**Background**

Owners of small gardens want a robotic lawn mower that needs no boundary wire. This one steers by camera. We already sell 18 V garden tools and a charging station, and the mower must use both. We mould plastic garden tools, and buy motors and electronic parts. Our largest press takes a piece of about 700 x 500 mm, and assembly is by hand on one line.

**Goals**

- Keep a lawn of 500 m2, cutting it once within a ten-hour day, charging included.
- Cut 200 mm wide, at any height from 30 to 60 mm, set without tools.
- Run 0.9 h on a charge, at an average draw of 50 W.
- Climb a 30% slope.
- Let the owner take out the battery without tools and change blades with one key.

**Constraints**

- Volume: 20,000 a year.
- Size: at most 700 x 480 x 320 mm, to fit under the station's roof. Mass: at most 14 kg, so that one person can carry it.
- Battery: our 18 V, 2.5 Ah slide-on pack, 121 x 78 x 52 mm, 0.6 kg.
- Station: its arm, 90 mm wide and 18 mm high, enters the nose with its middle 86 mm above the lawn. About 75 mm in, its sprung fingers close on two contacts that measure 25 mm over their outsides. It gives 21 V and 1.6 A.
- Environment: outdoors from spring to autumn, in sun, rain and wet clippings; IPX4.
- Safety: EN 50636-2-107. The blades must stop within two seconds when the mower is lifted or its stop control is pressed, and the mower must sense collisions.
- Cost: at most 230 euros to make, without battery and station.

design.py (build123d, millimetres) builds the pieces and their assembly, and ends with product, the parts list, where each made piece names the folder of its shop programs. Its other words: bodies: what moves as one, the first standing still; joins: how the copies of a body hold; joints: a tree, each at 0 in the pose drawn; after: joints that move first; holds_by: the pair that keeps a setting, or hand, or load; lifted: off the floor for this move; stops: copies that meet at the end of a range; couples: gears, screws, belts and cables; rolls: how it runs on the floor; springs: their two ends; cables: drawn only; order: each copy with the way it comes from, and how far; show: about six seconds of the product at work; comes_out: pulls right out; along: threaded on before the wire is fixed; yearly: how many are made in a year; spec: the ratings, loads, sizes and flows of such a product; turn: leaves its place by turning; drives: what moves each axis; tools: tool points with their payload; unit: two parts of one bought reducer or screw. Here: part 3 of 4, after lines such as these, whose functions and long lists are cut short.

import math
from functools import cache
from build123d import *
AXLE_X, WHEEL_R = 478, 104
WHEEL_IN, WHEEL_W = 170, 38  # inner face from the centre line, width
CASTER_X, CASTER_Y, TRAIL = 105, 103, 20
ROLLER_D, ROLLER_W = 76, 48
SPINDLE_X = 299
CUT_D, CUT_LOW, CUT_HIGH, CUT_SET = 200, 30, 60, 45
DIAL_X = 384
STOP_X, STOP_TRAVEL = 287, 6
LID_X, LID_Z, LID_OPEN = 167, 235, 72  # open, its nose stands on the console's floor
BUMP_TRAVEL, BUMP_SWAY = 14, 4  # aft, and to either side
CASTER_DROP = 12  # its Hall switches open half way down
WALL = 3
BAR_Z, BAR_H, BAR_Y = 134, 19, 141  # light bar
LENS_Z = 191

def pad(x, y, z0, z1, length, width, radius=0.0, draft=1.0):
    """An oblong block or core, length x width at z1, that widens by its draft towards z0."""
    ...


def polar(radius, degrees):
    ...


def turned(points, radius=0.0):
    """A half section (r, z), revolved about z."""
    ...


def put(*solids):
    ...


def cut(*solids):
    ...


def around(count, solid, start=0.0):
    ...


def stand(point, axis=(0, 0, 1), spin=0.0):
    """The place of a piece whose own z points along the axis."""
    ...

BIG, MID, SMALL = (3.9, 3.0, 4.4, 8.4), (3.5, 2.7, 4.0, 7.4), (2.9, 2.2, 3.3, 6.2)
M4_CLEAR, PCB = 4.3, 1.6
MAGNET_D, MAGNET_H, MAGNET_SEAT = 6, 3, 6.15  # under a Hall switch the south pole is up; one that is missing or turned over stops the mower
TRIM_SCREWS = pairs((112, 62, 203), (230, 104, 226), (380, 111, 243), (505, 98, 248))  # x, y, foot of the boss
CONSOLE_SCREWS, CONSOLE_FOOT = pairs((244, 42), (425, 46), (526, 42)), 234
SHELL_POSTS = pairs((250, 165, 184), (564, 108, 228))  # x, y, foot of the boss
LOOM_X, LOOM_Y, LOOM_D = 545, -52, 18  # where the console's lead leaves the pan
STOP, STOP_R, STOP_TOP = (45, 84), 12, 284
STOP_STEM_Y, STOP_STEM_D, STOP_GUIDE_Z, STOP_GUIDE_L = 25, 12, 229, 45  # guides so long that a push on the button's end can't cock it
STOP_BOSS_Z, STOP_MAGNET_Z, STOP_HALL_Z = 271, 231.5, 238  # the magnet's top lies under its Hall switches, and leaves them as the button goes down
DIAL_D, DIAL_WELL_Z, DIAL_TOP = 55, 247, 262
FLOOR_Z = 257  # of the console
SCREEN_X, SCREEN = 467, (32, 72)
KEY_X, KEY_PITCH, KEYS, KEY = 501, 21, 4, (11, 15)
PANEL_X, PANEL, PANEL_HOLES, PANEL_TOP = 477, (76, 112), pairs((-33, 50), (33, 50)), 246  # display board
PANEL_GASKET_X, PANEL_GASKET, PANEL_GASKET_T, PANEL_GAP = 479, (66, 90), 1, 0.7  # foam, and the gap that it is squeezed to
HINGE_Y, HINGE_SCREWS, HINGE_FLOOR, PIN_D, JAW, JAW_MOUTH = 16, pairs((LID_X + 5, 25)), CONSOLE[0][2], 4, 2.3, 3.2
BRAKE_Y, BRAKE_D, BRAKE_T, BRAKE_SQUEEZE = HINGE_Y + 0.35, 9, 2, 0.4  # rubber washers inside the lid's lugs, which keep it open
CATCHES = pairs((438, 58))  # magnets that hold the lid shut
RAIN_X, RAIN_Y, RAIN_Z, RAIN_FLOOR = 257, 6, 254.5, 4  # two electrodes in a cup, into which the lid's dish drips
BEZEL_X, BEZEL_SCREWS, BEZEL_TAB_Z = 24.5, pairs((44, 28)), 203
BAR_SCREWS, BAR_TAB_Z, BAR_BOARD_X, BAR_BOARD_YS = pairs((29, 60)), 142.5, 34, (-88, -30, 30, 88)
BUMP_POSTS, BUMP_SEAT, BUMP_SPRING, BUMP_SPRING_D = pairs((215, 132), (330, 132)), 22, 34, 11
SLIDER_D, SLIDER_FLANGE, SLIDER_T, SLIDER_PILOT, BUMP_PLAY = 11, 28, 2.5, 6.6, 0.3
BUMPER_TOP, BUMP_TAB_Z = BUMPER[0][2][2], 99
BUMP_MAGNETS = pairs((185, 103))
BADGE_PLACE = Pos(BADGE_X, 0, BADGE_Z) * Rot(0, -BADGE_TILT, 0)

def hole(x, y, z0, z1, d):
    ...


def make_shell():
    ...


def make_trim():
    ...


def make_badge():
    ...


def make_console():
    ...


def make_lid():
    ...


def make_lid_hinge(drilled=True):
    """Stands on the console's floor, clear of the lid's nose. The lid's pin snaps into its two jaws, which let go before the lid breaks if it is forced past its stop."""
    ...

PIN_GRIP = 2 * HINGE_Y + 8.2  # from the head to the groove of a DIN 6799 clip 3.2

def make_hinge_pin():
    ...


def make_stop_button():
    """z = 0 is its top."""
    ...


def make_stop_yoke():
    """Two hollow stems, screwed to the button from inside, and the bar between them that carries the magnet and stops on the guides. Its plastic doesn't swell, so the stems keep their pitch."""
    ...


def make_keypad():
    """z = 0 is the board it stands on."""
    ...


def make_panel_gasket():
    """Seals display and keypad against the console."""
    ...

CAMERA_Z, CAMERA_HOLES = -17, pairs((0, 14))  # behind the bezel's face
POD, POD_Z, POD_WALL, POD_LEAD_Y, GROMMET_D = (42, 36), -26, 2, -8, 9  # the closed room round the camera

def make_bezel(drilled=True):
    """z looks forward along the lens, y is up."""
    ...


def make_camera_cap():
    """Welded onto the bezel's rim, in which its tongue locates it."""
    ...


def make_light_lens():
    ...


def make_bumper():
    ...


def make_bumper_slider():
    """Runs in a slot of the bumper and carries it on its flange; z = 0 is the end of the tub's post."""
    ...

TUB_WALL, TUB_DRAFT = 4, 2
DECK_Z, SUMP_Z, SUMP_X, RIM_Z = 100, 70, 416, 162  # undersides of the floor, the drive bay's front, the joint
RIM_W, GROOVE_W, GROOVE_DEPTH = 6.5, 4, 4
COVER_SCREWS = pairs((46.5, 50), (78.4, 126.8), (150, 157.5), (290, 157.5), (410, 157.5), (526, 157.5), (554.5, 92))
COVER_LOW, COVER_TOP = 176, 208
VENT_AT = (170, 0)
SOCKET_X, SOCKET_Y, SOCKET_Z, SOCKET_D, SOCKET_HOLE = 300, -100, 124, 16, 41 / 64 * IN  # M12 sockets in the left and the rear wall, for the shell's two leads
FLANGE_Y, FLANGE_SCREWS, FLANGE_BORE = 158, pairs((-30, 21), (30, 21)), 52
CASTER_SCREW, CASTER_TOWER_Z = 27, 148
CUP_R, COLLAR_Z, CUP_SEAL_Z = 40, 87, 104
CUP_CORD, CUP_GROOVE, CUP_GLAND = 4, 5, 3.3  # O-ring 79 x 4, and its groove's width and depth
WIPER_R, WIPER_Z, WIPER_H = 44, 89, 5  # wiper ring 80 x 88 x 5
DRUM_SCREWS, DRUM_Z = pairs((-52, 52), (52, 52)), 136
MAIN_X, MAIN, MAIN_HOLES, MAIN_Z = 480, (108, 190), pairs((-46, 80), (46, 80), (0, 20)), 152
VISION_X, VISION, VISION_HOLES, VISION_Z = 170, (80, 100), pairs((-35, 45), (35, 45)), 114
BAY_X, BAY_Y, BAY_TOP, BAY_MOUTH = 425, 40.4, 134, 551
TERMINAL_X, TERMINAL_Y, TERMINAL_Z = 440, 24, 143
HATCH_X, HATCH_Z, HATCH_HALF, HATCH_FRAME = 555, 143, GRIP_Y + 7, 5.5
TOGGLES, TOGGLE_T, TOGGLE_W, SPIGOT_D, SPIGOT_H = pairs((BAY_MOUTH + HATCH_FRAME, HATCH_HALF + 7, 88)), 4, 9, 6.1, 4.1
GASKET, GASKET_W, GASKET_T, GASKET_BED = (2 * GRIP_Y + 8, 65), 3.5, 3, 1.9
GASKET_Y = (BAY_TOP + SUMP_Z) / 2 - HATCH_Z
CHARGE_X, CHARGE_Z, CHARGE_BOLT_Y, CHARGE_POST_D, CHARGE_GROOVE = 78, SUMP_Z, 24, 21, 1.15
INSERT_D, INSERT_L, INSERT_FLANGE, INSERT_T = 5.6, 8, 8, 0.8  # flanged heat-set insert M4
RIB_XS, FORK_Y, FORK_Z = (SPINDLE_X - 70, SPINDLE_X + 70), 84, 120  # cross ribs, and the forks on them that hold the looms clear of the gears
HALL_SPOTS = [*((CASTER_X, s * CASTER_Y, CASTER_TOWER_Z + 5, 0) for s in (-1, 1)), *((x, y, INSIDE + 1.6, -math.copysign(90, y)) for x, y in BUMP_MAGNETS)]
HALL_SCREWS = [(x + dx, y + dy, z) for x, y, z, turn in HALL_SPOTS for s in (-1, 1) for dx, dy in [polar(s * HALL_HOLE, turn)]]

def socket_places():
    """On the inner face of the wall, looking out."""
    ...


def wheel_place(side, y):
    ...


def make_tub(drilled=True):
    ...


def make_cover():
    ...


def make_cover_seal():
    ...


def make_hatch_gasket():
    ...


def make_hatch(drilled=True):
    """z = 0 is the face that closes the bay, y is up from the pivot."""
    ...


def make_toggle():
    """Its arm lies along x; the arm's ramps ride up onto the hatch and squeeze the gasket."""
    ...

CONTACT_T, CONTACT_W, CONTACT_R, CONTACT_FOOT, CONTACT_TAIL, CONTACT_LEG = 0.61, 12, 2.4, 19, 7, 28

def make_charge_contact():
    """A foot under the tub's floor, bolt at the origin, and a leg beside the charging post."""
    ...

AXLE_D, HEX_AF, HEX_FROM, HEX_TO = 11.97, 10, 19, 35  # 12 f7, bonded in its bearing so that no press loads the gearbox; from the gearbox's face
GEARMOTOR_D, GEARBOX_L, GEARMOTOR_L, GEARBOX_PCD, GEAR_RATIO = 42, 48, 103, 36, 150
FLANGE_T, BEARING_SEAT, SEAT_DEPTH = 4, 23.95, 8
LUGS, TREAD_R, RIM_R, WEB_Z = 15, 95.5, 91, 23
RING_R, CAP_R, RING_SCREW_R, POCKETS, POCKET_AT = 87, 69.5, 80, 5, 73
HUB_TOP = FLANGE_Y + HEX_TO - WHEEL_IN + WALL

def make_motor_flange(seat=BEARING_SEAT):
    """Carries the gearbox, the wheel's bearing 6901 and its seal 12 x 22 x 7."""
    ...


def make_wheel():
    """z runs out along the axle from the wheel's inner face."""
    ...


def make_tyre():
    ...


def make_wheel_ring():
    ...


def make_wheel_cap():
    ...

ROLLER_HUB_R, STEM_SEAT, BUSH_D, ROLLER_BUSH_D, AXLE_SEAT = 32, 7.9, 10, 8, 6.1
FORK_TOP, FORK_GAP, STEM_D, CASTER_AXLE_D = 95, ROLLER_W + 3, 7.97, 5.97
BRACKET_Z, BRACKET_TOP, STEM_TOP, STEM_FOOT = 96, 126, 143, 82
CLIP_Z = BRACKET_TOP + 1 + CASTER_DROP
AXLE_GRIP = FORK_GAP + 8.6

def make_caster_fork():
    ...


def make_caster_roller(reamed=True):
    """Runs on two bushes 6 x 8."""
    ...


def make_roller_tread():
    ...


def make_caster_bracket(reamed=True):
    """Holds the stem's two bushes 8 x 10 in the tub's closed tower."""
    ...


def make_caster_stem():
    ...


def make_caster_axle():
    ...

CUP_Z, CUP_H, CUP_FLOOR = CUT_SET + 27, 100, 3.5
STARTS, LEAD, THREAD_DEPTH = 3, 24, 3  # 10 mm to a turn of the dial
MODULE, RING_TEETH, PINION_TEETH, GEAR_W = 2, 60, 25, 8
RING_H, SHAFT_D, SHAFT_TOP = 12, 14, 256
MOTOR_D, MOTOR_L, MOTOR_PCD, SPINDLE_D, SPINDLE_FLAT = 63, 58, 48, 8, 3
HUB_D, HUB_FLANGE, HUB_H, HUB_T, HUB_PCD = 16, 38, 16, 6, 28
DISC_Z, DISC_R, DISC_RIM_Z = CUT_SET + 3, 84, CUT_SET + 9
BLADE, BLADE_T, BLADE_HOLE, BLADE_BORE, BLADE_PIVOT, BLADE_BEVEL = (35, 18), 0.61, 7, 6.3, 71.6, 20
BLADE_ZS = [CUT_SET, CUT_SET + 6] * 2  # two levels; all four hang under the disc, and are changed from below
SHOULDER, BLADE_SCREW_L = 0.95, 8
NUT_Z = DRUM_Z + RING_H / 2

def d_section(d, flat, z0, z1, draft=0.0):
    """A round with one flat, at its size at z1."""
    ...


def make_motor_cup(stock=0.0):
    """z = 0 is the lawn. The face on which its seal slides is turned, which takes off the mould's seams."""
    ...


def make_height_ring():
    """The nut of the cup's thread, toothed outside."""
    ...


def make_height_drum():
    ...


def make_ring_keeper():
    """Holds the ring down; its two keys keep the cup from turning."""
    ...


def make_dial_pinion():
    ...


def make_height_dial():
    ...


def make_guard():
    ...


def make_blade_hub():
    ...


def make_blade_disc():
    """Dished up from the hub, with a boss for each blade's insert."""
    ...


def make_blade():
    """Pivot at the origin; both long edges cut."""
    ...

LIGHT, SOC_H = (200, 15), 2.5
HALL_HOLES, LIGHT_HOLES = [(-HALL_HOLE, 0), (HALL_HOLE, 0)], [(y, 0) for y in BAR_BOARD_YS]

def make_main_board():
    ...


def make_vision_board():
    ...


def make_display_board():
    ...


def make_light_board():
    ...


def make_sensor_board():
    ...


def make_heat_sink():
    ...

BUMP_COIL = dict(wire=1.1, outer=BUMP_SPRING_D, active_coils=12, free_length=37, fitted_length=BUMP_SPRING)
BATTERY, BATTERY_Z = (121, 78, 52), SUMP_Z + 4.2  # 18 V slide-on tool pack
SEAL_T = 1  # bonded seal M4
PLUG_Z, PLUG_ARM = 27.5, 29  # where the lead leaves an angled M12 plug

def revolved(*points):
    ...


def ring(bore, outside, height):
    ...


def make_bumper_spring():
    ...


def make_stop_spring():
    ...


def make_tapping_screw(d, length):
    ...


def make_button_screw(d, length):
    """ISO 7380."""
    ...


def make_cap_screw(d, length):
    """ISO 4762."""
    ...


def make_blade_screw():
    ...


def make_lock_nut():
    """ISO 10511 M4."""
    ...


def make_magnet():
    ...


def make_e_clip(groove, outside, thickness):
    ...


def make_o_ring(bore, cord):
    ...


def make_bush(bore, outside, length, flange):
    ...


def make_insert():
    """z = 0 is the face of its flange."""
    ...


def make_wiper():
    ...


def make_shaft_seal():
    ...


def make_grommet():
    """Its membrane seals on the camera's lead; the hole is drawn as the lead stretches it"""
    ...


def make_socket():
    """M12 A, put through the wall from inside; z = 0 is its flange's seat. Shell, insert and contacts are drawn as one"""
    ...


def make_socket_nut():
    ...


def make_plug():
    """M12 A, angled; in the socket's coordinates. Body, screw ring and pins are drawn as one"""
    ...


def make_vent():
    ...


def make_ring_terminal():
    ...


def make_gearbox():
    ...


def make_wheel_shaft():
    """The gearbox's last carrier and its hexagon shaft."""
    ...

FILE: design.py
def make_drive_motor():
    r, back = GEARMOTOR_D / 2, -GEARMOTOR_L
    return revolved((2.55, -GEARBOX_L), (r, -GEARBOX_L), (r, back + 1), (r - 1, back), (0, back), (0, back + 3.9), (2.55, back + 3.9), (2.55, back + 9), (11.4, back + 9), (11.4, -GEARBOX_L - 6), (2.55, -GEARBOX_L - 6))


def make_drive_rotor():
    back = -GEARMOTOR_L
    return revolved((0, back + 4), (2.5, back + 4), (2.5, back + 10), (11, back + 10), (11, -GEARBOX_L - 7), (2.5, -GEARBOX_L - 7), (2.5, -43), (4, -43), (4, -31), (0, -31))


def make_blade_motor():
    """z = 0 is its mounting face; the shaft points down."""
    r = MOTOR_D / 2
    with BuildPart() as motor:
        put(turned([(5.05, -2), (12.5, -2), (12.5, 0), (r - 1, 0), (r, 1), (r, MOTOR_L - 2), (r - 2, MOTOR_L), (0, MOTOR_L), (0, MOTOR_L - 2.9), (4.05, MOTOR_L - 2.9), (4.05, MOTOR_L - 10), (16.5, MOTOR_L - 10), (16.5, 10), (5.05, 10)]))
        cut(*around(4, hole(MOTOR_PCD / 2, 0, -1, 9, 4), 45))
    return motor.part

def make_blade_rotor():
    seat = DISC_Z + WALL + HUB_H - CUP_Z - CUP_FLOOR
    with BuildPart() as rotor:
        put(turned([(0, seat), (5, seat), (5, 10.1), (16, 10.1), (16, MOTOR_L - 10.1), (4, MOTOR_L - 10.1), (4, MOTOR_L - 3), (0, MOTOR_L - 3)]), d_section(SPINDLE_D, SPINDLE_FLAT, seat - HUB_H + 0.5, seat))
        cut(hole(0, 0, seat - HUB_H, seat - 3, 4))
    return rotor.part


def make_battery():
    """Origin under its front edge; rails, terminal slots and latch on top."""
    length, width, height = BATTERY
    with BuildPart() as pack:
        put(pad(length / 2, 0, 0, height - 12, length, width, 8, 0), pad(length / 2 + 5, 0, height - 13, height, length - 22, 50, 4, 0), pad(length / 2, 0, height - 4, height, length - 50, 60, 2, 0),
            pad(length - 14, 0, height - 1, height + 2, 14, 28, 3, 0))
        cut(*(pad(20, s * 9, height - 11, height + 1, 20, 1.2, draft=0) for s in (-1, 1)), pad(20, 0, height - 11, height + 1, 20, 1.2, draft=0))
    return pack.part


def make_terminal_block():
    """z = 0 is its seat; three blades reach into the pack, whose spring jaws are drawn as plain slots"""
    low = BATTERY_Z + BATTERY[2] - 9 - TERMINAL_Z
    with BuildPart() as block:
        put(pad(0, 0, 0, 3, 24, 2 * TERMINAL_Y + 9, 3, 0), pad(0, 0, -11, 1, 25, 29, 1, 0), pad(-7, 0, low - 1, -10, 10, 28, 1, 0), *(pad(4, y, low, -10, 15, 1.2, draft=0) for y in (-9, 0, 9)))
        cut(*(hole(0, s * TERMINAL_Y, -1, 4, SMALL[2]) for s in (-1, 1)))
    return block.part


def make_camera():
    """In the bezel's coordinates."""
    with BuildPart() as camera:
        put(pad(0, 0, CAMERA_Z - PCB, CAMERA_Z, 36, 30, 2, 0), pad(0, 0, CAMERA_Z - 1, CAMERA_Z + 7, 16, 16, 1, 0), hole(0, 0, CAMERA_Z, -4.2, 13.6), pad(0, -8, CAMERA_Z - 6, CAMERA_Z - 1, 12, 5, draft=0))
        cut(*(hole(y, x, CAMERA_Z - 3, CAMERA_Z + 1, SMALL[2]) for x, y in CAMERA_HOLES))
    return camera.part


def make_camera_window():
    return revolved((0, 0), (8, 0), (8, 1.8), (7.7, 2.1), (0, 2.1))


def make_display():
    height = FLOOR_Z - WALL - PANEL_TOP
    with BuildPart() as display:
        put(pad(0, 0, 0, height - PANEL_GAP, SCREEN[0] + 6, SCREEN[1] + 8, 1, 0), pad(0, 0, 1, height + WALL - 0.4, SCREEN[0] - 0.5, SCREEN[1] - 0.5, 4, 0))
    return display.part


def make_processor():
    with BuildPart() as chip:
        put(pad(0, 0, 0, SOC_H, 19, 19, draft=0))
    return chip.part


# ---------------------------------------------------------------- places
UP, DOWN, AFT, FORE = (0, 0, 1), (0, 0, -1), (1, 0, 0), (-1, 0, 0)
SIDES = (-1, 1)
FLANGES = [wheel_place(s, FLANGE_Y) for s in SIDES]
WHEELS = [wheel_place(-1, WHEEL_IN), wheel_place(1, WHEEL_IN) * Rot(0, 0, 180)]
CASTERS = [Pos(CASTER_X, s * CASTER_Y, 0) for s in SIDES]
ROLLERS = [c * stand((TRAIL, 0, ROLLER_D / 2), (0, 1, 0)) for c in CASTERS]
SPINDLE, DIAL = Pos(SPINDLE_X, 0, 0), Pos(DIAL_X, 0, 0)
BEZEL = stand((BEZEL_X, 0, LENS_Z), FORE, 180)
LIGHT_PLACE = stand((BAR_BOARD_X + PCB, 0, BAR_Z - 2), FORE, 180)
HATCH = stand((BAY_MOUTH, 0, HATCH_Z), AFT)
SENSORS = [Pos(x, y, z) * Rot(0, 0, turn) for x, y, z, turn in (*HALL_SPOTS, (STOP_X, 0, STOP_HALL_Z, 0))]
SOCKETS = socket_places()
CHARGE_LUGS = [Pos(CHARGE_X, s * CHARGE_BOLT_Y, DECK_Z + INSERT_L) for s in SIDES]
PIVOTS = [(SPINDLE_X + x, y, z) for k, z in enumerate(BLADE_ZS) for x, y in [polar(BLADE_PIVOT, 90 * k)]]
SPRING_Z = BUMPER_TOP + BUMP_COIL["outer"] / 2
HATCH_OPEN = 101  # it meets the carrying bar
LATCHES = [stand(spot, AFT, 90 + 90 * s) for spot, s in zip(TOGGLES, SIDES)]
PINS = [stand((x, PIN_GRIP / 2, z), (0, -1, 0), spin) for x, z, spin in ((LID_X, LID_Z, 90), (HATCH_X, HATCH_Z, 180))]
RAIN_LUGS = [stand((RAIN_X, s * RAIN_Y, RAIN_Z - RAIN_FLOOR), DOWN, -20 * s) for s in SIDES]
# Plugs on the boards, from each board's middle
MAIN_PLUGS = dict(battery=(-44, 37), charge=(-44, 62), blade=(-44, -35), left=(-18, -85), right=(-18, 85), front=(-44, -2), console=(45, 0))
VISION_PLUGS = dict(main=(33, 0), camera=(-33, 12), light=(-33, -14), lift_left=(-18, -43), lift_right=(-18, 43), bump_left=(12, -43), bump_right=(12, 43))
PANEL_PLUGS = dict(main=(12, -30), stop=(-28, 0), rain=(24, 21))
LIGHT_PLUG, HALL_PLUG = (12, 0), (9.5, 0)


def under_at(x, y, z):
    return stand((x, y, z), DOWN)


if __name__ == "__main__":
    big, long_big, mid, small, long_small = (make_tapping_screw(*size) for size in ((3.9, 16), (3.9, 19), (3.5, 13), (2.9, 9.5), (2.9, 13)))
    magnet, insert, sensor, blade, blade_screw, lock_nut = make_magnet(), make_insert(), make_sensor_board(), make_blade(), make_blade_screw(), make_lock_nut()
    bonded_seal = ring(4.5, 7, SEAL_T)
    many = lambda shape, places: [place * shape for place in places]
    assembly = Compound(children=[
        Location() * make_tub(),  # Tub-1
        Pos(0, 0, RIM_Z - GROOVE_DEPTH) * make_cover_seal(),  # Cover seal-1
        Location() * make_cover(),  # Cover-1
        *many(big, [Pos(x, y, RIM_Z + TUB_WALL) for x, y in COVER_SCREWS]),  # Cover screw
        SOCKETS[0] * make_socket(),  # Nose socket-1
        SOCKETS[1] * make_socket(),  # Console socket-1
        *many(make_o_ring(SOCKET_D, 1.2), [place * Pos(0, 0, -0.45) for place in SOCKETS]),  # Socket seal
        *many(make_socket_nut(), [place * Pos(0, 0, TUB_WALL) for place in SOCKETS]),  # Socket nut
        SOCKETS[0] * make_plug(),  # Nose plug-1
        SOCKETS[1] * make_plug(),  # Console plug-1
        Pos(*VENT_AT, COVER_LOW) * make_vent(),  # Vent-1
        Pos(*VENT_AT, COVER_LOW + 0.6) * make_o_ring(10, 1.5),  # Vent seal-1
        # drive
        *many(make_motor_flange(), FLANGES),  # Motor flange
        *many(make_o_ring(54, 2), [f * Pos(0, 0, 0.75) for f in FLANGES]),  # Flange seal
        *many(big, [f * Pos(x, y, FLANGE_T) for f in FLANGES for x, y in FLANGE_SCREWS]),  # Flange screw
        *many(make_gearbox(), FLANGES),  # Gearbox
        *many(make_drive_motor(), FLANGES),  # Drive motor
        *many(make_drive_rotor(), FLANGES),  # Drive rotor
        *many(make_wheel_shaft(), FLANGES),  # Wheel shaft
        *many(bonded_seal, [f * Pos(*polar(GEARBOX_PCD / 2, 45 + 90 * k), FLANGE_T) for f in FLANGES for k in range(4)]),  # Bonded seal
        *many(make_cap_screw(4, 10), [f * Pos(*polar(GEARBOX_PCD / 2, 45 + 90 * k), FLANGE_T + SEAL_T) for f in FLANGES for k in range(4)]),  # Gearbox screw
        *many(ring(12, 15.8, 6), [f * Pos(0, 0, 2) for f in FLANGES]),  # Bearing inner ring
        *many(ring(15.9, 24, 6), [f * Pos(0, 0, 2) for f in FLANGES]),  # Bearing outer ring
        *many(make_shaft_seal(), [f * Pos(0, 0, 10) for f in FLANGES]),  # Shaft seal
        *many(make_wheel(), WHEELS),  # Wheel
        *many(make_tyre(), WHEELS),  # Tyre
        *many(make_wheel_ring(), [w * Rot(0, 0, POCKET_AT) for w in WHEELS]),  # Wheel ring
        *many(small, [w * under_at(*polar(RING_SCREW_R, POCKET_AT + 360 * k / POCKETS), WEB_Z - 3.5) for w in WHEELS for k in range(POCKETS)]),  # Ring screw
        *many(ring(6.4, 12, 1.6), [w * Pos(0, 0, HUB_TOP) for w in WHEELS]),  # Wheel washer
        *many(make_button_screw(6, 16), [w * Pos(0, 0, HUB_TOP + 1.6) for w in WHEELS]),  # Wheel screw
        *many(make_wheel_cap(), [w * Rot(0, 0, POCKET_AT) for w in WHEELS]),  # Wheel cap
        # casters
        *many(make_caster_bracket(), CASTERS),  # Caster bracket
        *many(big, [c * under_at(s * CASTER_SCREW, 0, BRACKET_Z) for c in CASTERS for s in SIDES]),  # Bracket screw
        *many(make_bush(8, BUSH_D, 7.5, 15), [c * place for c in CASTERS for place in (under_at(0, 0, BRACKET_Z), Pos(0, 0, BRACKET_TOP))]),  # Caster bush
        *many(make_caster_fork(), CASTERS),  # Caster fork
        *many(make_caster_stem(), CASTERS),  # Caster stem
        *many(make_e_clip(7, 14, 0.9), [c * Pos(0, 0, CLIP_Z) for c in CASTERS]),  # Stem clip
        *many(magnet, [c * Pos(0, 0, STEM_TOP) for c in CASTERS]),  # Lift magnet
        *many(make_caster_roller(), ROLLERS),  # Caster roller
        *many(make_roller_tread(), ROLLERS),  # Roller tread
        *many(make_bush(6, ROLLER_BUSH_D, 8, 12), [r * place for r in ROLLERS for place in (under_at(0, 0, -ROLLER_W / 2), Pos(0, 0, ROLLER_W / 2))]),  # Roller bush
        *many(make_caster_axle(), [c * stand((TRAIL, s * (FORK_GAP / 2 + 4.05), ROLLER_D / 2), (0, -s, 0)) for c, s in zip(CASTERS, SIDES)]),  # Caster axle
        *many(make_e_clip(5, 11, 0.7), [c * stand((TRAIL, s * (FORK_GAP / 2 + 4.05 - AXLE_GRIP), ROLLER_D / 2), (0, -s, 0)) for c, s in zip(CASTERS, SIDES)]),  # Axle clip
        # cutter
        SPINDLE * Pos(0, 0, CUP_SEAL_Z - CUP_GROOVE / 2) * make_o_ring(2 * CUP_R - 1, CUP_CORD),  # Cup seal-1
        SPINDLE * Pos(0, 0, WIPER_Z) * make_wiper(),  # Cup wiper-1
        SPINDLE * make_height_drum(),  # Height drum-1
        SPINDLE * make_motor_cup(),  # Motor cup-1
        SPINDLE * make_height_ring(),  # Height ring-1
        SPINDLE * make_ring_keeper(),  # Ring keeper-1
        *many(long_big, [SPINDLE * Pos(x, y, DRUM_Z + WALL) for x, y in DRUM_SCREWS]),  # Drum screw
        DIAL * make_dial_pinion(),  # Dial pinion-1
        DIAL * Pos(0, 0, COVER_TOP + 1.6) * make_o_ring(SHAFT_D, 2),  # Dial seal-1
        DIAL * make_height_dial(),  # Height dial-1
        DIAL * Pos(0, 0, DIAL_TOP - 3) * small,  # Dial screw-1
        SPINDLE * Pos(0, 0, CUP_Z + CUP_FLOOR - 0.75) * make_o_ring(56, 2),  # Motor seal-1
        SPINDLE * Pos(0, 0, CUP_Z + CUP_FLOOR) * make_blade_motor(),  # Blade motor-1
        SPINDLE * Pos(0, 0, CUP_Z + CUP_FLOOR) * make_blade_rotor(),  # Blade rotor-1
        SPINDLE * make_guard(),  # Guard-1
        *many(make_cap_screw(4, 12), [SPINDLE * under_at(*polar(MOTOR_PCD / 2, 45 + 90 * k), CUP_Z - WALL) for k in range(4)]),  # Motor screw
        SPINDLE * Pos(0, 0, DISC_Z + WALL) * make_blade_hub(),  # Blade hub-1
        SPINDLE * under_at(0, 0, DISC_Z + WALL) * ring(4.3, 12, 1),  # Hub washer-1
        SPINDLE * under_at(0, 0, DISC_Z + WALL - 1) * make_cap_screw(4, 10),  # Hub screw-1
        SPINDLE * make_blade_disc(),  # Blade disc-1
        *many(make_button_screw(4, 8), [SPINDLE * under_at(*polar(HUB_PCD / 2, 120 * k), DISC_Z) for k in range(3)]),  # Disc screw
        *many(blade, [Pos(*p) * Rot(0, 0, 90 * k) for k, p in enumerate(PIVOTS)]),  # Blade
        *many(blade_screw, [under_at(x, y, z - 0.05) for x, y, z in PIVOTS]),  # Blade screw
        *many(insert, [under_at(x, y, z - 0.05 + SHOULDER) for x, y, z in PIVOTS]),  # Blade insert
        # supply and boards
        *many(make_charge_contact(), [Pos(CHARGE_X, s * CHARGE_BOLT_Y, DECK_Z) * Rot(0, 0, s * 90) for s in SIDES]),  # Charge contact
        *many(insert, CHARGE_LUGS),  # Contact insert
        *many(make_o_ring(6, 1.5), [Pos(CHARGE_X, s * CHARGE_BOLT_Y, DECK_Z + CHARGE_GROOVE / 2) for s in SIDES]),  # Contact seal
        *many(bonded_seal, [under_at(CHARGE_X, s * CHARGE_BOLT_Y, DECK_Z - CONTACT_T) for s in SIDES]),  # Screw seal
        *many(make_button_screw(4, 16), [under_at(CHARGE_X, s * CHARGE_BOLT_Y, DECK_Z - CONTACT_T - SEAL_T) for s in SIDES]),  # Contact screw
        *many(make_ring_terminal(), [*CHARGE_LUGS, *RAIN_LUGS]),  # Ring terminal
        *many(lock_nut, [lug * Pos(0, 0, 0.8) for lug in (*CHARGE_LUGS, *RAIN_LUGS)]),  # Terminal nut
        Pos(TERMINAL_X, 0, TERMINAL_Z) * make_terminal_block(),  # Terminal block-1
        *many(small, [Pos(TERMINAL_X, s * TERMINAL_Y, TERMINAL_Z + 3) for s in SIDES]),  # Terminal screw
        Pos(BAY_X + 1, 0, BATTERY_Z) * make_battery(),  # Battery-1
        HATCH * make_hatch(),  # Hatch-1
        HATCH * Pos(0, GASKET_Y, GASKET_BED - GASKET_T) * make_hatch_gasket(),  # Hatch gasket-1
        *many(make_toggle(), LATCHES),  # Toggle
        *many(ring(3.7, 11, 0.8), [latch * Pos(0, 0, SPIGOT_H) for latch in LATCHES]),  # Toggle washer
        *many(long_small, [latch * Pos(0, 0, SPIGOT_H + 0.8) for latch in LATCHES]),  # Toggle screw
        Pos(MAIN_X, 0, MAIN_Z) * make_main_board(),  # Main board-1
        *many(mid, [Pos(MAIN_X + x, y, MAIN_Z + PCB) for x, y in MAIN_HOLES]),  # Main board screw
        Pos(VISION_X, 0, VISION_Z) * make_vision_board(),  # Vision board-1
        Pos(VISION_X, 0, VISION_Z + PCB) * make_processor(),  # Vision processor-1
        Pos(VISION_X, 0, VISION_Z + PCB + SOC_H) * make_heat_sink(),  # Heat sink-1
        *many(small, [Pos(VISION_X + x, y, VISION_Z + PCB) for x, y in VISION_HOLES]),  # Vision board screw
        *many(sensor, SENSORS),  # Sensor board
        *many(small, [*(Pos(x, y, z + PCB) for x, y, z in HALL_SCREWS), *(SENSORS[4] * under_at(x, y, 0) for x, y in HALL_HOLES)]),  # Sensor screw
        # shell
        Location() * make_shell(),  # Shell-1
        *many(long_big, [under_at(x, y, z - WALL) for x, y, z in SHELL_POSTS]),  # Shell screw
        Location() * make_light_lens(),  # Light lens-1
        LIGHT_PLACE * make_light_board(),  # Light board-1
        *many(small, [stand((BAR_BOARD_X + PCB, y, BAR_Z - 2), AFT) for y in BAR_BOARD_YS]),  # Light board screw
        *many(long_small, [under_at(x, y, BAR_TAB_Z - 2.15) for x, y in BAR_SCREWS]),  # Lens screw
        Location() * make_trim(),  # Trim-1
        *many(mid, [under_at(x, y, z - WALL) for x, y, z in TRIM_SCREWS]),  # Trim screw
        BADGE_PLACE * make_badge(),  # Badge-1
        BEZEL * make_bezel(),  # Bezel-1
        BEZEL * Pos(0, 0, -4) * make_camera_window(),  # Camera window-1
        BEZEL * make_camera(),  # Camera-1
        *many(small, [BEZEL * under_at(y, x, CAMERA_Z - PCB) for x, y in CAMERA_HOLES]),  # Camera screw
        BEZEL * Pos(0, 0, POD_Z) * make_camera_cap(),  # Camera cap-1
        BEZEL * under_at(0, POD_LEAD_Y, POD_Z) * make_grommet(),  # Camera grommet-1
        *many(small, [under_at(x, y, BEZEL_TAB_Z - 2.1) for x, y in BEZEL_SCREWS]),  # Bezel screw
        Location() * make_console(),  # Console-1
        *many(mid, [under_at(x, y, CONSOLE_FOOT - WALL) for x, y in CONSOLE_SCREWS]),  # Console screw
        Pos(PANEL_GASKET_X, 0, FLOOR_Z - WALL - PANEL_GASKET_T) * make_panel_gasket(),  # Panel gasket-1
        Pos(KEY_X, 0, PANEL_TOP) * make_keypad(),  # Keypad-1
        Pos(SCREEN_X, 0, PANEL_TOP) * make_display(),  # Display-1
        Pos(PANEL_X, 0, PANEL_TOP - PCB) * make_display_board(),  # Display board-1
        *many(small, [under_at(PANEL_X + x, y, PANEL_TOP - PCB) for x, y in PANEL_HOLES]),  # Display screw
        *many(make_button_screw(4, 12), [Pos(RAIN_X, s * RAIN_Y, RAIN_Z) for s in SIDES]),  # Rain electrode
        Pos(STOP_X, 0, STOP_TOP) * make_stop_button(),  # Stop button-1
        Pos(STOP_X, 0, 0) * make_stop_yoke(),  # Stop yoke-1
        Pos(STOP_X, 0, STOP_MAGNET_Z - MAGNET_H) * magnet,  # Stop magnet-1
        *many(make_stop_spring(), [Pos(STOP_X, s * STOP_STEM_Y, FLOOR_Z) for s in SIDES]),  # Stop spring
        *many(mid, [under_at(STOP_X, s * STOP_STEM_Y, STOP_BOSS_Z - WALL) for s in SIDES]),  # Stop screw
        Location() * make_lid(),  # Lid-1
        Pos(LID_X, 0, HINGE_FLOOR) * make_lid_hinge(),  # Lid hinge-1
        *many(ring(PIN_D + 0.2, BRAKE_D, BRAKE_T), [stand((LID_X, s * BRAKE_Y, LID_Z), (0, -s, 0)) for s in SIDES]),  # Lid brake
        *many(make_hinge_pin(), PINS),  # Hinge pin
        *many(make_e_clip(3.2, 7, 0.6), [pin * Pos(0, 0, PIN_GRIP) for pin in PINS]),  # Hinge clip
        *many(small, [under_at(x, y, HINGE_FLOOR - WALL) for x, y in HINGE_SCREWS]),  # Hinge screw
        *many(magnet, [stand((x, y, FLOOR_Z), way) for way in (DOWN, UP) for x, y in CATCHES]),  # Lid magnet
        # bumper
        Location() * make_bumper(),  # Bumper-1
        *many(make_bumper_spring(), [stand((x - BUMP_SEAT, y, SPRING_Z), FORE) for x, y in BUMP_POSTS]),  # Bumper spring
        *many(magnet, [Pos(x, y, BUMP_TAB_Z - MAGNET_H) for x, y in BUMP_MAGNETS]),  # Bumper magnet
        *many(make_bumper_slider(), [Pos(x, y, BUMPER_TOP + BUMP_PLAY) for x, y in BUMP_POSTS]),  # Bumper slider
        *many(big, [under_at(x, y, BUMPER_TOP - WALL - BUMP_PLAY - SLIDER_T) for x, y in BUMP_POSTS]),  # Post screw
    ])


# ---------------------------------------------------------------- product
def named(piece, *numbers):
    return [f"{piece}-{n}" for n in numbers]


def first(piece, count):
    return named(piece, *range(1, count + 1))


def step(copies, way=None, travel=40, **more):
    return {"put": [copies] if isinstance(copies, str) else copies, **({"from": way, "travel": travel} if way else {}), **more}


def made(name, material, finish, **more):
    return name, {"folder": name.lower().replace(" ", "_"), "material": material, "finish": finish, **more}


def bought(names, what, **more):
    return [(name, {"bought": what, **more}) for name in names.split(", ")]


def tapped(d, pitch, *runs, male=False):
    return [{"male": male, "d": d, "pitch": pitch, "from": a, "to": b} for a, b in runs]


def drive_steps(n, side):
    out, inside, four = (0, side, 0), (0, -side, 0), range(4 * n - 3, 4 * n + 1)
    return [{"group": f"drive {n}", "steps": [
        step(f"Motor flange-{n}"), step([f"Bearing inner ring-{n}", f"Bearing outer ring-{n}"], inside), step([f"{p}-{n}" for p in ("Gearbox", "Drive motor", "Drive rotor", "Wheel shaft")], inside, 60),
        step(named("Bonded seal", *four), out), step(named("Gearbox screw", *four), out), step(f"Shaft seal-{n}", out), step(f"Flange seal-{n}", inside, 120)]}, step(f"@drive {n}", out, 130), step(named("Flange screw", *four), out)]


def wheel_steps(n, side):
    out = (0, side, 0)
    return [{"group": f"wheel {n}", "steps": [step(f"Wheel-{n}"), step(f"Tyre-{n}", in_place="poured"),  # injected round the wheel in its mould
                                              step(f"Wheel ring-{n}", out), step(named("Ring screw", *range(POCKETS * (n - 1) + 1, POCKETS * n + 1)), (0, -side, 0))]},
            step(f"@wheel {n}", out, 60), step(f"Wheel washer-{n}", out), step(f"Wheel screw-{n}", out), step(f"Wheel cap-{n}", out)]


def caster_steps(n, side):
    return [{"group": f"caster {n}", "steps": [
        step(f"Caster bracket-{n}"), step(f"Caster bush-{2 * n - 1}", DOWN), step(f"Caster bush-{2 * n}", UP), step(f"Caster fork-{n}", DOWN), step(f"Caster stem-{n}", DOWN, 120),
        step(f"Stem clip-{n}", FORE), step(f"Lift magnet-{n}", UP)]}, step(f"@caster {n}", DOWN, 80), step(named("Bracket screw", 2 * n - 1, 2 * n), DOWN, 90),
        {"group": f"roller {n}", "steps": [step(f"Caster roller-{n}"), step(f"Roller tread-{n}", in_place="poured"),  # injected round the roller in its mould
                                           step(f"Roller bush-{2 * n - 1}", (0, -1, 0)), step(f"Roller bush-{2 * n}", (0, 1, 0))]},
        step(f"@roller {n}", DOWN, 80), step(f"Caster axle-{n}", (0, side, 0), 80), step(f"Axle clip-{n}", FORE, 60)]


def cable(d, colour, *points):
    """Through points on the chassis, or (body, point); the first and the last are (point, direction)."""
    (start, out), *way, (end, into) = points
    spots = [p if isinstance(p[0], str) else ("chassis", p) for p in (start, *way, end)]
    ways = [out, *(tuple((Vector(b[1]) - Vector(a[1])).normalized()) for a, b in zip(spots, spots[2:])), into]
    return {"d": d, "finish": f"{colour} rubber", "through": [[body, p, w] for (body, p), w in zip(spots, ways)]}


def forks(y):
    return [(x, y, FORK_Z) for x in RIB_XS]


def lug_end(place):
    return tuple((place * Pos(17, 0, 2)).position), tuple(Plane(place).x_dir)


def main_plug(name):
    return (MAIN_X + MAIN_PLUGS[name][0], MAIN_PLUGS[name][1], MAIN_Z + PCB), DOWN


def vision_plug(name):
    return (VISION_X + VISION_PLUGS[name][0], VISION_PLUGS[name][1], VISION_Z + PCB), DOWN


def panel_plug(name):
    return (PANEL_X + PANEL_PLUGS[name][0], PANEL_PLUGS[name][1], PANEL_TOP - PCB), UP


def sensor_plug(k):
    return tuple((SENSORS[k] * Pos(*HALL_PLUG, PCB)).position), UP


def socket_back(k, aside=0.0):
    return tuple((SOCKETS[k] * Pos(0, aside, -9)).position), tuple(-Plane(SOCKETS[k]).z_dir)


def plug_tail(k, aside=0.0):
    return tuple((SOCKETS[k] * Pos(PLUG_ARM, aside, PLUG_Z)).position), tuple(Plane(SOCKETS[k]).x_dir)


SHELL_GREY, TUB_GREY, RED, BLACK = "#55585b plastic", "#3a3c3f plastic", "#ee5045 plastic", "#1e1f21 plastic"
FLAKE = "zinc flake steel"  # fasteners that stand in wet grass
GEARMOTOR = "planetary gearbox 42 mm 150:1 with brushless motor 18 V 25 W, Hall sensors, 4.5 N m, 40 rpm"
BLADE_DRIVE = "brushless motor 63 mm 18 V 60 W, Hall sensors, 2900 rpm, 0.2 N m, two sealed bearings"
DIAL_TURN = (CUT_HIGH - CUT_SET) / LEAD * 360 * RING_TEETH / PINION_TEETH
BUMP_SWING = 1  # degrees, until its hump meets the shell
SIDE_NAMES = list(zip((1, 2), SIDES, ("left", "right")))
UNLATCHED = {"left toggle": -90, "right toggle": 90}  # open, they hang down

product = {
    "name": "Camera-guided robotic lawn mower",
    "yearly": 20000,
    "pieces": dict([
        made("Shell", "ASA", SHELL_GREY), made("Bumper", "ASA", SHELL_GREY), made("Trim", "ASA", "#cfcfcf plastic"), made("Console", "ASA", "#43464a plastic"),
        made("Lid", "PC", "#dcdcdc smoked clear plastic"), made("Lid hinge", "acetal (POM)", BLACK), made("Badge", "ASA", RED), made("Stop button", "ASA", RED), made("Stop yoke", "PBT-GF30", BLACK), made("Height dial", "ASA", RED),
        made("Keypad", "silicone", "#6a6d70 rubber"), made("Bezel", "PC", "#4a4d50 plastic"), made("Light lens", "PC", "#2a2a2a plastic"),  # the lens is tinted dark and lets the light through
        made("Tub", "PP-GF30", TUB_GREY), made("Cover", "PP-GF30", TUB_GREY), made("Cover seal", "silicone", "#dcdcdc rubber"), made("Hatch", "ASA", TUB_GREY), made("Hatch gasket", "foam", "black rubber"),
        made("Toggle", "acetal (POM)", BLACK), made("Bumper slider", "acetal (POM)", BLACK), made("Camera cap", "PC", "#4a4d50 plastic"), made("Panel gasket", "foam", "black rubber"),
        made("Motor flange", "PA6-GF30", BLACK), made("Wheel", "PP-GF30", BLACK), made("Tyre", "TPE", "black rubber"), made("Wheel ring", "ASA", RED), made("Wheel cap", "ASA", "#47535d plastic"),
        made("Caster bracket", "PA6-GF30", BLACK), made("Caster fork", "PA6-GF30", BLACK), made("Caster roller", "PP", BLACK), made("Roller tread", "TPE", "black rubber"),
        made("Caster stem", "cold-heading steel C10C", "zinc steel"), made("Caster axle", "stainless steel 304", "stainless steel"),
        made("Motor cup", "PP-GF30", BLACK), made("Height drum", "PP-GF30", BLACK), made("Ring keeper", "PP-GF30", BLACK), made("Height ring", "acetal (POM)", "#e8e4d8 plastic"),
        made("Dial pinion", "PA6", "#e8e4d8 plastic"), made("Guard", "PP-GF30", BLACK), made("Blade disc", "PA6-GF30", BLACK), made("Blade hub", "aluminium 6061-T6", "aluminium", threads=tapped(4, 0.7, *(((*polar(HUB_PCD / 2, 120 * k), 0), (*polar(HUB_PCD / 2, 120 * k), HUB_T)) for k in range(3)))),
        made("Blade", "stainless steel 420", "stainless steel"), made("Charge contact", "phosphor bronze", "nickel"), made("Hinge pin", "stainless steel 304", "stainless steel"),
        made("Bumper spring", "stainless steel 304", "stainless steel"), made("Stop spring", "stainless steel 304", "stainless steel"), made("Heat sink", "aluminium 6063-T6", "aluminium"),
        *(made(f"{name} board", "FR4", "green") for name in ("Main", "Vision", "Display", "Light", "Sensor")),
        *bought("Cover screw, Flange screw, Bracket screw, Post screw", "TAPPING 3.9x16"), *bought("Drum screw, Shell screw", "TAPPING 3.9x19"),
        *bought("Trim screw, Console screw, Main board screw, Stop screw", "TAPPING 3.5x13"), *bought("Lens screw, Toggle screw", "TAPPING 2.9x13"),
        *bought("Ring screw, Terminal screw, Vision board screw, Sensor screw, Light board screw, Camera screw, Bezel screw, Display screw, Hinge screw, Dial screw", "TAPPING 2.9x9.5"),

        *bought("Gearbox screw, Hub screw", "ISO4762 M4x10", finish=FLAKE), *bought("Motor screw", "ISO4762 M4x12", finish=FLAKE), *bought("Disc screw", "ISO7380 M4x8", finish=FLAKE),
        *bought("Contact screw", "ISO7380 M4x16", material="stainless steel", finish="stainless steel"), *bought("Rain electrode", "ISO7380 M4x12", material="stainless steel", finish="stainless steel"), *bought("Wheel screw", "ISO7380 M6x16", finish=FLAKE),
        *bought("Wheel washer", "ISO7089 M6"), *bought("Terminal nut", "ISO10511 M4"), *bought("Stem clip", "DIN6799 7", finish=FLAKE), *bought("Axle clip", "DIN6799 5", material="stainless steel", finish="stainless steel"),
        *bought("Hinge clip", "DIN6799 3.2", material="stainless steel", finish="stainless steel"), *bought("Lift magnet, Stop magnet, Lid magnet, Bumper magnet", "MAGNET 6x3"),
        *bought("Bearing inner ring, Bearing outer ring", "BEARING 6901"), *bought("Flange seal", "ORING 54x2"), *bought("Cup seal", "ORING 79x4"), *bought("Dial seal", "ORING 14x2"), *bought("Vent seal", "ORING 10x1.5"),
        *bought("Motor seal", "ORING 56x2"), *bought("Contact seal", "ORING 6x1.5"), *bought("Socket seal", "ORING 16x1.2"), *bought("Bonded seal, Screw seal", "bonded seal M4, 4.5 x 7 x 1, nitrile", material="steel", finish="zinc steel", grams=0.15),
        *bought("Toggle washer", "large washer 3.7 x 11 x 0.8", material="stainless steel", finish="stainless steel", grams=0.5),
        *bought("Hub washer", "large washer 4.3 x 12 x 1", material="stainless steel", finish="stainless steel", grams=0.8),
        *bought("Lid brake", "rubber washer 4.2 x 9 x 2, EPDM", material="rubber", finish="black rubber", grams=0.1),
        *bought("Blade insert, Contact insert", "flanged heat-set insert M4 x 8, knurled, flange 8", material="brass", finish="brass", grams=1, threads=tapped(4, 0.7, ((0, 0, 0), (0, 0, -INSERT_L)))),
        *bought("Blade screw", "mower blade shoulder screw M4, shoulder 6 x 1, with locking patch", material="stainless steel", finish="stainless steel", grams=3, threads=tapped(4, 0.7, ((0, 0, -SHOULDER), (0, 0, -BLADE_SCREW_L)), male=True)),
        *bought("Shaft seal", "rotary shaft seal 12 x 22 x 7, type A, nbr", material="rubber", finish="black rubber", grams=4.1),
        *bought("Caster bush", "flanged plain bush 8 x 10 x 7.5, flange 15, plastic", material="acetal (POM)", finish="#d8c890 plastic", grams=0.5),
        *bought("Roller bush", "flanged plain bush 6 x 8 x 8, flange 12, plastic", material="filled pa6 with solid lubricant", finish="dark grey plastic", grams=0.35),
        *bought("Cup wiper", "press-in wiper ring 80 x 88 x 5, nbr", material="rubber", finish="black rubber", grams=12),
        *bought("Camera grommet", "sealing membrane grommet for a 9 mm hole, one cable, EPDM", material="rubber", finish="black rubber", grams=0.3),
        *(entry for name, pins in (("Nose", 8), ("Console", 12)) for entry in (
            *bought(f"{name} socket", f"circular connector M12 A, {pins} pins, panel, rear mount, IP67", material="brass, nickel plated", finish="nickel", grams=20,
                    threads=[*tapped(SOCKET_D, 1.5, ((0, 0, 0), (0, 0, 10)), male=True), *tapped(12, 1, ((0, 0, 1), (0, 0, 10)))]),
            *bought(f"{name} plug", f"circular cable plug M12 A, {pins} pins, angled, IP67", material="PA6", finish=BLACK, grams=23, threads=tapped(12, 1, ((0, 0, 1.5), (0, 0, 10)), male=True)))),
        *bought("Socket nut", "panel nut M16 x 1.5, 19 across flats", material="brass, nickel plated", finish="nickel", grams=2.8, threads=tapped(SOCKET_D, 1.5, ((0, 0, 0), (0, 0, 3)))),
        *bought("Vent", "snap-in membrane vent for a 10 mm hole, IP67", material="PA6", finish=BLACK, grams=1.2),
        *bought("Ring terminal", "ring terminal M4 for 1.5 mm2", material="copper", finish="tin", grams=1),
        *bought("Gearbox", GEARMOTOR, material="steel", finish="steel", grams=230, threads=tapped(4, 0.7, *(((*polar(GEARBOX_PCD / 2, 45 + 90 * k), 0), (*polar(GEARBOX_PCD / 2, 45 + 90 * k), -9)) for k in range(4)))),
        *bought("Wheel shaft", GEARMOTOR, material="steel", finish="steel", grams=150, threads=tapped(6, 1, ((0, 0, HEX_TO), (0, 0, HEX_TO - 15)))),
        *bought("Drive motor", GEARMOTOR, material="steel", finish="black paint", grams=260), *bought("Drive rotor", GEARMOTOR, material="steel", finish="steel", grams=70),
        *bought("Blade motor", BLADE_DRIVE, material="steel", finish="aluminium", grams=520, threads=tapped(4, 0.7, *(((*polar(MOTOR_PCD / 2, 45 + 90 * k), 0), (*polar(MOTOR_PCD / 2, 45 + 90 * k), 9)) for k in range(4)))),
        *bought("Blade rotor", BLADE_DRIVE, material="steel", finish="steel", grams=200, threads=tapped(4, 0.7, ((0, 0, DISC_Z + WALL + 0.5 - CUP_Z - CUP_FLOOR), (0, 0, DISC_Z + WALL + HUB_H - 3 - CUP_Z - CUP_FLOOR)))),
        *bought("Battery", "lithium-ion tool battery pack 18 V 2.5 Ah with protection board and thermistor", material="ABS", finish="#303234 plastic", grams=600),
        *bought("Terminal block", "terminal block for 18 V slide-on tool battery, three blades, 20 A", material="PA6", finish=BLACK, grams=18),
        *bought("Camera", "camera module 2 megapixel, wide-angle M12 lens, USB, 5 V 1 W", material="FR4", finish=BLACK, grams=14),
        *bought("Camera window", "cover glass 16 x 2", material="glass", finish="clear", grams=1),
        *bought("Display", "graphic LCD module 128 x 48 dots, 80 x 38, 3.3 V", material="glass", finish="#b9bf9a plastic", grams=28),
        *bought("Vision processor", "vision processor with neural unit and memory, BGA 19 x 19, 5 V 4 W", material="FR4", finish=BLACK, grams=2),
    ]),
    "bodies": {
        "chassis": ["Tub-1"],
        **{f"{side} wheel": [*(f"{p}-{n}" for p in ("Wheel shaft", "Bearing inner ring", "Wheel", "Tyre", "Wheel ring", "Wheel washer", "Wheel screw", "Wheel cap")), *named("Ring screw", *range(POCKETS * (n - 1) + 1, POCKETS * n + 1))] for n, _s, side in SIDE_NAMES},
        **{f"{side} rotor": [f"Drive rotor-{n}"] for n, _s, side in SIDE_NAMES},
        **{f"{side} caster": [f"{p}-{n}" for p in ("Caster fork", "Caster stem", "Stem clip", "Lift magnet", "Caster axle", "Axle clip")] for n, _s, side in SIDE_NAMES},
        **{f"{side} roller": [f"Caster roller-{n}", f"Roller tread-{n}", *named("Roller bush", 2 * n - 1, 2 * n)] for n, _s, side in SIDE_NAMES},
        "cutter": ["Motor cup-1", "Motor seal-1", "Blade motor-1", "Guard-1", *first("Motor screw", 4)],
        "disc": ["Blade rotor-1", "Blade hub-1", "Hub washer-1", "Hub screw-1", "Blade disc-1", *first("Disc screw", 3), *first("Blade screw", 4), *first("Blade insert", 4)],
        **{f"blade {k}": [f"Blade-{k}"] for k in range(1, 5)},
        "height ring": ["Height ring-1"],
        "dial": ["Dial pinion-1", "Height dial-1", "Dial screw-1"],
        "lid": ["Lid-1", *named("Lid magnet", 3, 4), *first("Lid brake", 2)],
        "stop button": ["Stop button-1", "Stop yoke-1", "Stop magnet-1", *first("Stop screw", 2)],
        "bumper": ["Bumper-1", *first("Bumper magnet", 2)],
        "hatch": ["Hatch-1", "Hatch gasket-1"],
        **{f"{side} toggle": [f"Toggle-{n}"] for n, _s, side in SIDE_NAMES},
        "battery": ["Battery-1"],
    },
    "joins": [
        *([f"{a}-{n}", f"{b}-{n}", how] for n in (1, 2) for a, b, how in (
            ("Bearing outer ring", "Motor flange", "press"), ("Bearing inner ring", "Wheel shaft", "glue"), ("Shaft seal", "Motor flange", "press"), ("Tyre", "Wheel", "overmould"), ("Roller tread", "Caster roller", "overmould"),
            ("Wheel cap", "Wheel ring", "snap"), ("Caster stem", "Caster fork", "press"), ("Lift magnet", "Caster stem", "glue"), ("Stem clip", "Caster stem", "snap"), ("Axle clip", "Caster axle", "snap"), ("Hinge clip", "Hinge pin", "snap"))),
        *([f"{bush}-{k}", f"{seat}-{(k + 1) // 2}", "press"] for bush, seat in (("Caster bush", "Caster bracket"), ("Roller bush", "Caster roller")) for k in range(1, 5)),
        *([insert, "Blade disc-1", "press"] for insert in first("Blade insert", 4)), *([insert, "Tub-1", "press"] for insert in first("Contact insert", 2)),  # set in hot
        ["Cup wiper-1", "Tub-1", "press"], ["Stop magnet-1", "Stop yoke-1", "glue"], ["Camera cap-1", "Bezel-1", "weld"],  # ultrasonic
        *([f"{a}-{n}", b, "glue"] for a, b, numbers in (("Hatch gasket", "Hatch-1", (1,)), ("Panel gasket", "Console-1", (1,)), ("Lid magnet", "Console-1", (1, 2)), ("Lid magnet", "Lid-1", (3, 4)),
                                                         ("Bumper magnet", "Bumper-1", (1, 2))) for n in numbers),
        ["Vent-1", "Cover-1", "snap"], ["Hinge pin-1", "Lid hinge-1", "snap"],
        # medium-strength thread lock on each machine screw that turns or shakes
        *([f"{screw}-{k}", f"{into}-{(k - 1) // each + 1}", "glue"] for screw, into, each, count in (
            ("Wheel screw", "Wheel shaft", 1, 2), ("Gearbox screw", "Gearbox", 4, 8), ("Motor screw", "Blade motor", 4, 4), ("Hub screw", "Blade rotor", 1, 1), ("Disc screw", "Blade hub", 3, 3), ("Blade screw", "Blade insert", 1, 4)) for k in range(1, count + 1)),
        ["Badge-1", "Trim-1", "glue"], ["Camera window-1", "Bezel-1", "glue"], ["Display-1", "Display board-1", "solder"], ["Vision processor-1", "Vision board-1", "solder"], ["Heat sink-1", "Vision processor-1", "glue"],
    ],
    "joints": [
        # a caster swivels without end; its range is one turn
        *(joint for _n, s, side in SIDE_NAMES for joint in (
            {"name": f"{side} wheel", "type": "hinge", "on": "chassis", "moves": f"{side} wheel", "at": (AXLE_X, s * FLANGE_Y, WHEEL_R), "axis": (0, -1, 0)},
            {"name": f"{side} rotor", "type": "hinge", "on": "chassis", "moves": f"{side} rotor", "at": (AXLE_X, s * (FLANGE_Y - GEARBOX_L), WHEEL_R), "axis": (0, -1, 0)},
            {"name": f"{side} caster", "type": "turn-slide", "on": "chassis", "moves": f"{side} caster", "at": (CASTER_X, s * CASTER_Y, DECK_Z), "axis": UP, "range": {"slide": [-CASTER_DROP, 0], "turn": [-180, 180]}, "lifted": True, "holds_by": "load"},
            {"name": f"{side} roller", "type": "hinge", "on": f"{side} caster", "moves": f"{side} roller", "at": (CASTER_X + TRAIL, s * CASTER_Y, ROLLER_D / 2), "axis": (0, -1, 0)})),
        {"name": "dial", "type": "hinge", "on": "chassis", "moves": "dial", "at": (DIAL_X, 0, COVER_TOP), "axis": UP, "range": [-DIAL_TURN, DIAL_TURN]},
        {"name": "height ring", "type": "hinge", "on": "chassis", "moves": "height ring", "at": (SPINDLE_X, 0, NUT_Z), "axis": UP},
        {"name": "cut height", "type": "slide", "on": "chassis", "moves": "cutter", "at": (SPINDLE_X, 0, DRUM_Z), "axis": UP, "range": [CUT_LOW - CUT_SET, CUT_HIGH - CUT_SET]},
        {"name": "spindle", "type": "hinge", "on": "cutter", "moves": "disc", "at": (SPINDLE_X, 0, CUP_Z), "axis": UP},
        *({"name": f"blade {k}", "type": "hinge", "on": "disc", "moves": f"blade {k}", "at": p, "axis": UP} for k, p in enumerate(PIVOTS, 1)),
        {"name": "lid", "type": "hinge", "on": "chassis", "moves": "lid", "at": (LID_X, 0, LID_Z), "axis": (0, -1, 0), "range": [0, LID_OPEN], "holds_by": ["Lid brake-1", "Lid hinge-1"]},  # two pairs of magnets hold it shut, and past its stop it comes out of the jaws
        {"name": "stop", "type": "slide", "on": "chassis", "moves": "stop button", "at": (STOP_X, 0, FLOOR_Z), "axis": DOWN, "range": [0, STOP_TRAVEL]},
        {"name": "bump", "type": "turn-slide", "on": "chassis", "moves": "bumper", "at": (BUMP_POSTS[2][0], 0, BUMPER_TOP), "axis": AFT, "about": UP, "range": {"slide": [0, BUMP_TRAVEL], "turn": [-BUMP_SWING, BUMP_SWING]},
         "after": {"bump.slide": BUMP_TRAVEL / 2}},  # pushed from the side, it swings as its slots cam it aft
        *({"name": f"{side} toggle", "type": "hinge", "on": "chassis", "moves": f"{side} toggle", "at": spot, "axis": AFT, "range": sorted((0, UNLATCHED[f"{side} toggle"])), "holds_by": [f"Toggle-{n}", "Hatch-1"]} for (n, _s, side), spot in zip(SIDE_NAMES, TOGGLES)),  # the gasket presses the hatch against them
        {"name": "hatch", "type": "hinge", "on": "chassis", "moves": "hatch", "at": (HATCH_X, 0, HATCH_Z), "axis": (0, -1, 0), "range": [0, HATCH_OPEN], "holds_by": "hand", "after": UNLATCHED},
        {"name": "battery", "type": "slide", "on": "chassis", "moves": "battery", "at": (BAY_X, 0, WHEEL_R), "axis": AFT, "range": [0, 130], "comes_out": True, "after": {**UNLATCHED, "hatch": 100}},
    ],
    "stops": [
        {"joint": "cut height", "at": CUT_LOW - CUT_SET, "between": ["Motor cup-1", "Height drum-1"]}, {"joint": "cut height", "at": CUT_HIGH - CUT_SET, "between": ["Guard-1", "Tub-1"]},
        {"joint": "stop", "at": STOP_TRAVEL, "between": ["Stop button-1", "Console-1"]}, {"joint": "stop", "at": 0, "between": ["Stop yoke-1", "Console-1"]},
        *({"joint": "lid", "at": angle, "between": ["Lid-1", "Console-1"]} for angle in (0, LID_OPEN)), {"joint": "bump.slide", "at": BUMP_TRAVEL, "between": ["Bumper-1", "Bumper slider-1"]},
        *({"joint": f"{side} toggle", "at": angle, "between": [f"Toggle-{n}", piece]} for n, _s, side in SIDE_NAMES for angle, piece in ((0, "Hatch-1"), (UNLATCHED[f"{side} toggle"], "Tub-1"))),
        {"joint": "hatch", "at": HATCH_OPEN, "between": ["Hatch-1", "Cover-1"]},
    ],
    "couples": [
        *({"follows": f"{side} rotor", "drive": f"{side} wheel", "ratio": GEAR_RATIO, "between": [f"Drive rotor-{n}", f"Wheel shaft-{n}"], "unit": True} for n, _s, side in SIDE_NAMES),
        {"follows": "height ring", "drive": "dial", "ratio": -PINION_TEETH / RING_TEETH, "between": ["Height ring-1", "Dial pinion-1"]},
        {"follows": "cut height", "drive": "height ring", "ratio": -LEAD / 360, "between": ["Motor cup-1", "Height ring-1"], "starts": STARTS},
    ],
    "drives": [
        *({"joint": f"{side} wheel", "by": [f"Drive motor-{n}", f"Drive rotor-{n}"], "rated": 4.5, "peak": 9, "speed": 240, "brake": False} for n, _s, side in SIDE_NAMES),
        {"joint": "spindle", "by": ["Blade motor-1", "Blade rotor-1"], "rated": 0.2, "peak": 0.4, "speed": 17400, "brake": False},
    ],
    "tools": [{"on": "Blade disc-1", "at": (SPINDLE_X, 0, CUT_SET), "payload_kg": 0}],
    "rolls": {"along": FORE, "wheels": [[f"{side} {kind}", f"{piece}-{n}"] for n, _s, side in SIDE_NAMES for kind, piece in (("wheel", "Tyre"), ("roller", "Roller tread"))]},
    "springs": [
        *({"copy": f"Bumper spring-{k}", "from": ["chassis", (x - BUMP_SEAT, y, SPRING_Z)], "to": ["bumper", (x - BUMP_SEAT - BUMP_SPRING, y, SPRING_Z)]} for k, (x, y) in enumerate(BUMP_POSTS, 1)),
        *({"copy": f"Stop spring-{n}", "from": ["chassis", (STOP_X, s * STOP_STEM_Y, FLOOR_Z)], "to": ["stop button", (STOP_X, s * STOP_STEM_Y, STOP_TOP - WALL)]} for n, s, _side in SIDE_NAMES),
    ],
    # Rails. 18 V, 8 A with all drives at rated torque and 16 A at peak: battery, terminal block (20 A), plug (23 A), 20 A fuse on the main board. 18 V switched: from there to the three bridges, through a switch that opens
    #   when the stop button is pressed or any core of its lead breaks, and stays open until the controller starts anew. The gate drivers are fed ahead of it, and then brake the motors by shorting their windings.
    #   18 V, 0.5 A, behind the on/off switch, which the first key closes and the controller holds: gate drivers and converter. 5 V, 3 A: step-down converter on the main board, for vision board, camera and light.
    #   3.3 V, 0.5 A: controller, radio, inertial sensor, display and Hall sensors. Charge, 21 V, 1.6 A from the station: contacts, brass inserts, two leads, fuse, and a switch that the controller closes only from 0 to 45 C and until the pack is full.
    # Left, right and blade motor: one three-phase MOSFET bridge each, with its shunt, on the main board; a cable of three phases and five Hall wires each.
    # Lift and bumper sensors (sensor boards 1 to 4): plugs on the vision board, which one loom joins to the main board. Each line is high only while its magnet is there and its lead is whole. Both casters hanging
    #   block the blade's bridge without the controller; it also stops the blade if one hangs for long or the mower tilts. The wheels keep their supply, to drive off. Light board and camera: nose socket, vision board.
    # Stop button (sensor board 5, two channels), keys and rain electrodes: plugs on the display board; console socket, main board. There is no fan and no holding brake.
    # The shell's two leads are plugged into the closed tub once the shell is on. Each loom of several cores is drawn as one cable, without its plugs on the boards and outside the order
    "cables": [
        *(cable(3, colour, ((TERMINAL_X - 12, y, TERMINAL_Z + 1.5), FORE), (413, y + 6, 154), (423, y + 20, 172), main_plug("battery")) for colour, y in (("red", 9), ("white", 5), ("black", 1))),
        *(cable(5, "black", ((AXLE_X, s * 62, WHEEL_R + GEARMOTOR_D / 2), UP), (AXLE_X, s * 76, 145), (AXLE_X, s * 137, 153), (AXLE_X - 16, s * 113, 199), main_plug(side)) for _n, s, side in SIDE_NAMES),
        cable(5, "black", (("cutter", (SPINDLE_X - 10, 0, CUP_Z + CUP_FLOOR + MOTOR_L)), UP), ("cutter", (SPINDLE_X - 4, -10, CUP_Z + CUP_H - 8)), ("cutter", (SPINDLE_X + 8, -38, CUP_Z + CUP_H + 9)), (345, -84, 185), (395, -62, 186), (425, -41, 180), main_plug("blade")),
        *(cable(2.4, colour, ((CHARGE_X + 17, s * CHARGE_BOLT_Y, DECK_Z + INSERT_L + 2), AFT), (114, s * 8 + 22, 124), (135, 58 + s * 2, 132), (195, FORK_Y + s * 1.2, 122), *forks(FORK_Y + s * 1.2), (398, FORK_Y + s * 1.2, 129), (410, 76 + s * 2, 162), (426, 66 + s * 2, 172), main_plug("charge")) for colour, s in (("red", 1), ("black", -1))),
        cable(5, "grey", (vision_plug("main")[0], UP), (198, -23, 142), (189, -52, 137), (199, -75, 119), *forks(-FORK_Y), (401, -83, 132), (404, -65, 168), (419, -33, 182), main_plug("front")),
        *(cable(3, "grey", sensor_plug(k), (122, s * 88, 168), (143, s * 52, 150), vision_plug(f"lift_{side}")) for k, (_n, s, side) in enumerate(SIDE_NAMES)),
        *(cable(3, "grey", sensor_plug(k), (184, s * 80, 133), (182, s * 56, 137), vision_plug(f"bump_{side}")) for k, (_n, s, side) in enumerate(SIDE_NAMES, 2)),
        cable(4, "black", plug_tail(0, 2), (200, -167, 127), (125, -160, 128), (80, -135, 130), (50, -98, 134), (43, -55, 140), (40, -34, 158), (45, -34, 180), (66, -31, 186), (77, -14, 185), (66, -1, 183), ((BEZEL_X - CAMERA_Z + 6, 0, LENS_Z + POD_LEAD_Y), FORE)),
        cable(4, "black", socket_back(0, 2), (286, -116, 130), (240, -104, 142), (190, -72, 152), (152, -12, 152), vision_plug("camera")),
        cable(3, "black", plug_tail(0, -2), (200, -167, 121), (125, -160, 122), (80, -135, 124), (50, -98, 127), (49, -52, 130), (52, -26, 132), ((BAR_BOARD_X + PCB, -LIGHT_PLUG[0], BAR_Z - 2), FORE)),
        cable(3, "black", socket_back(0, -2), (286, -116, 124), (240, -106, 136), (190, -76, 146), (150, -34, 146), vision_plug("light")),
        cable(4, "grey", socket_back(1), (514, -104, 132), (510, -108, 158), (517, -82, 178), (524, -28, 180), main_plug("console")),
        cable(4, "grey", plug_tail(1), (570, -92, 176), (560, -80, 203), (549, -60, 211), (LOOM_X - 3, LOOM_Y + 8, 219), (530, -22, 222), (505, -18, 222), (492, -27, 229), panel_plug("main")),
        cable(3, "grey", sensor_plug(4), (303, -9, 250), (354, -16, 240), (398, -15, 234), (425, -6, 227), panel_plug("stop")),
        *(cable(1.5, colour, lug_end(lug), (290, s * 13, 249), (340, 16 + s * 2, 238), (420, 22 + s * 2, 234), (490, 21 + s * 2, 232), panel_plug("rain")) for colour, s, lug in zip(("black", "red"), SIDES, RAIN_LUGS)),
    ],
    "order": [
        step("Tub-1"), step(first("Contact insert", 2), UP, 70), step("Cup wiper-1", DOWN), step("Cup seal-1", UP, 70),  # wiper, cup seal and dial seal are fitted with silicone grease, which keeps the dial light
        *(s for n, (name, way) in enumerate((("Nose", Plane(SOCKETS[0]).z_dir), ("Console", Plane(SOCKETS[1]).z_dir)), 1) for s in (
            {"group": f"socket {n}", "steps": [step(f"{name} socket-1"), step(f"Socket seal-{n}", tuple(way))]}, step(f"@socket {n}", path=[tuple(way * -14), (0, 0, 70)]), step(f"Socket nut-{n}", tuple(way)))),
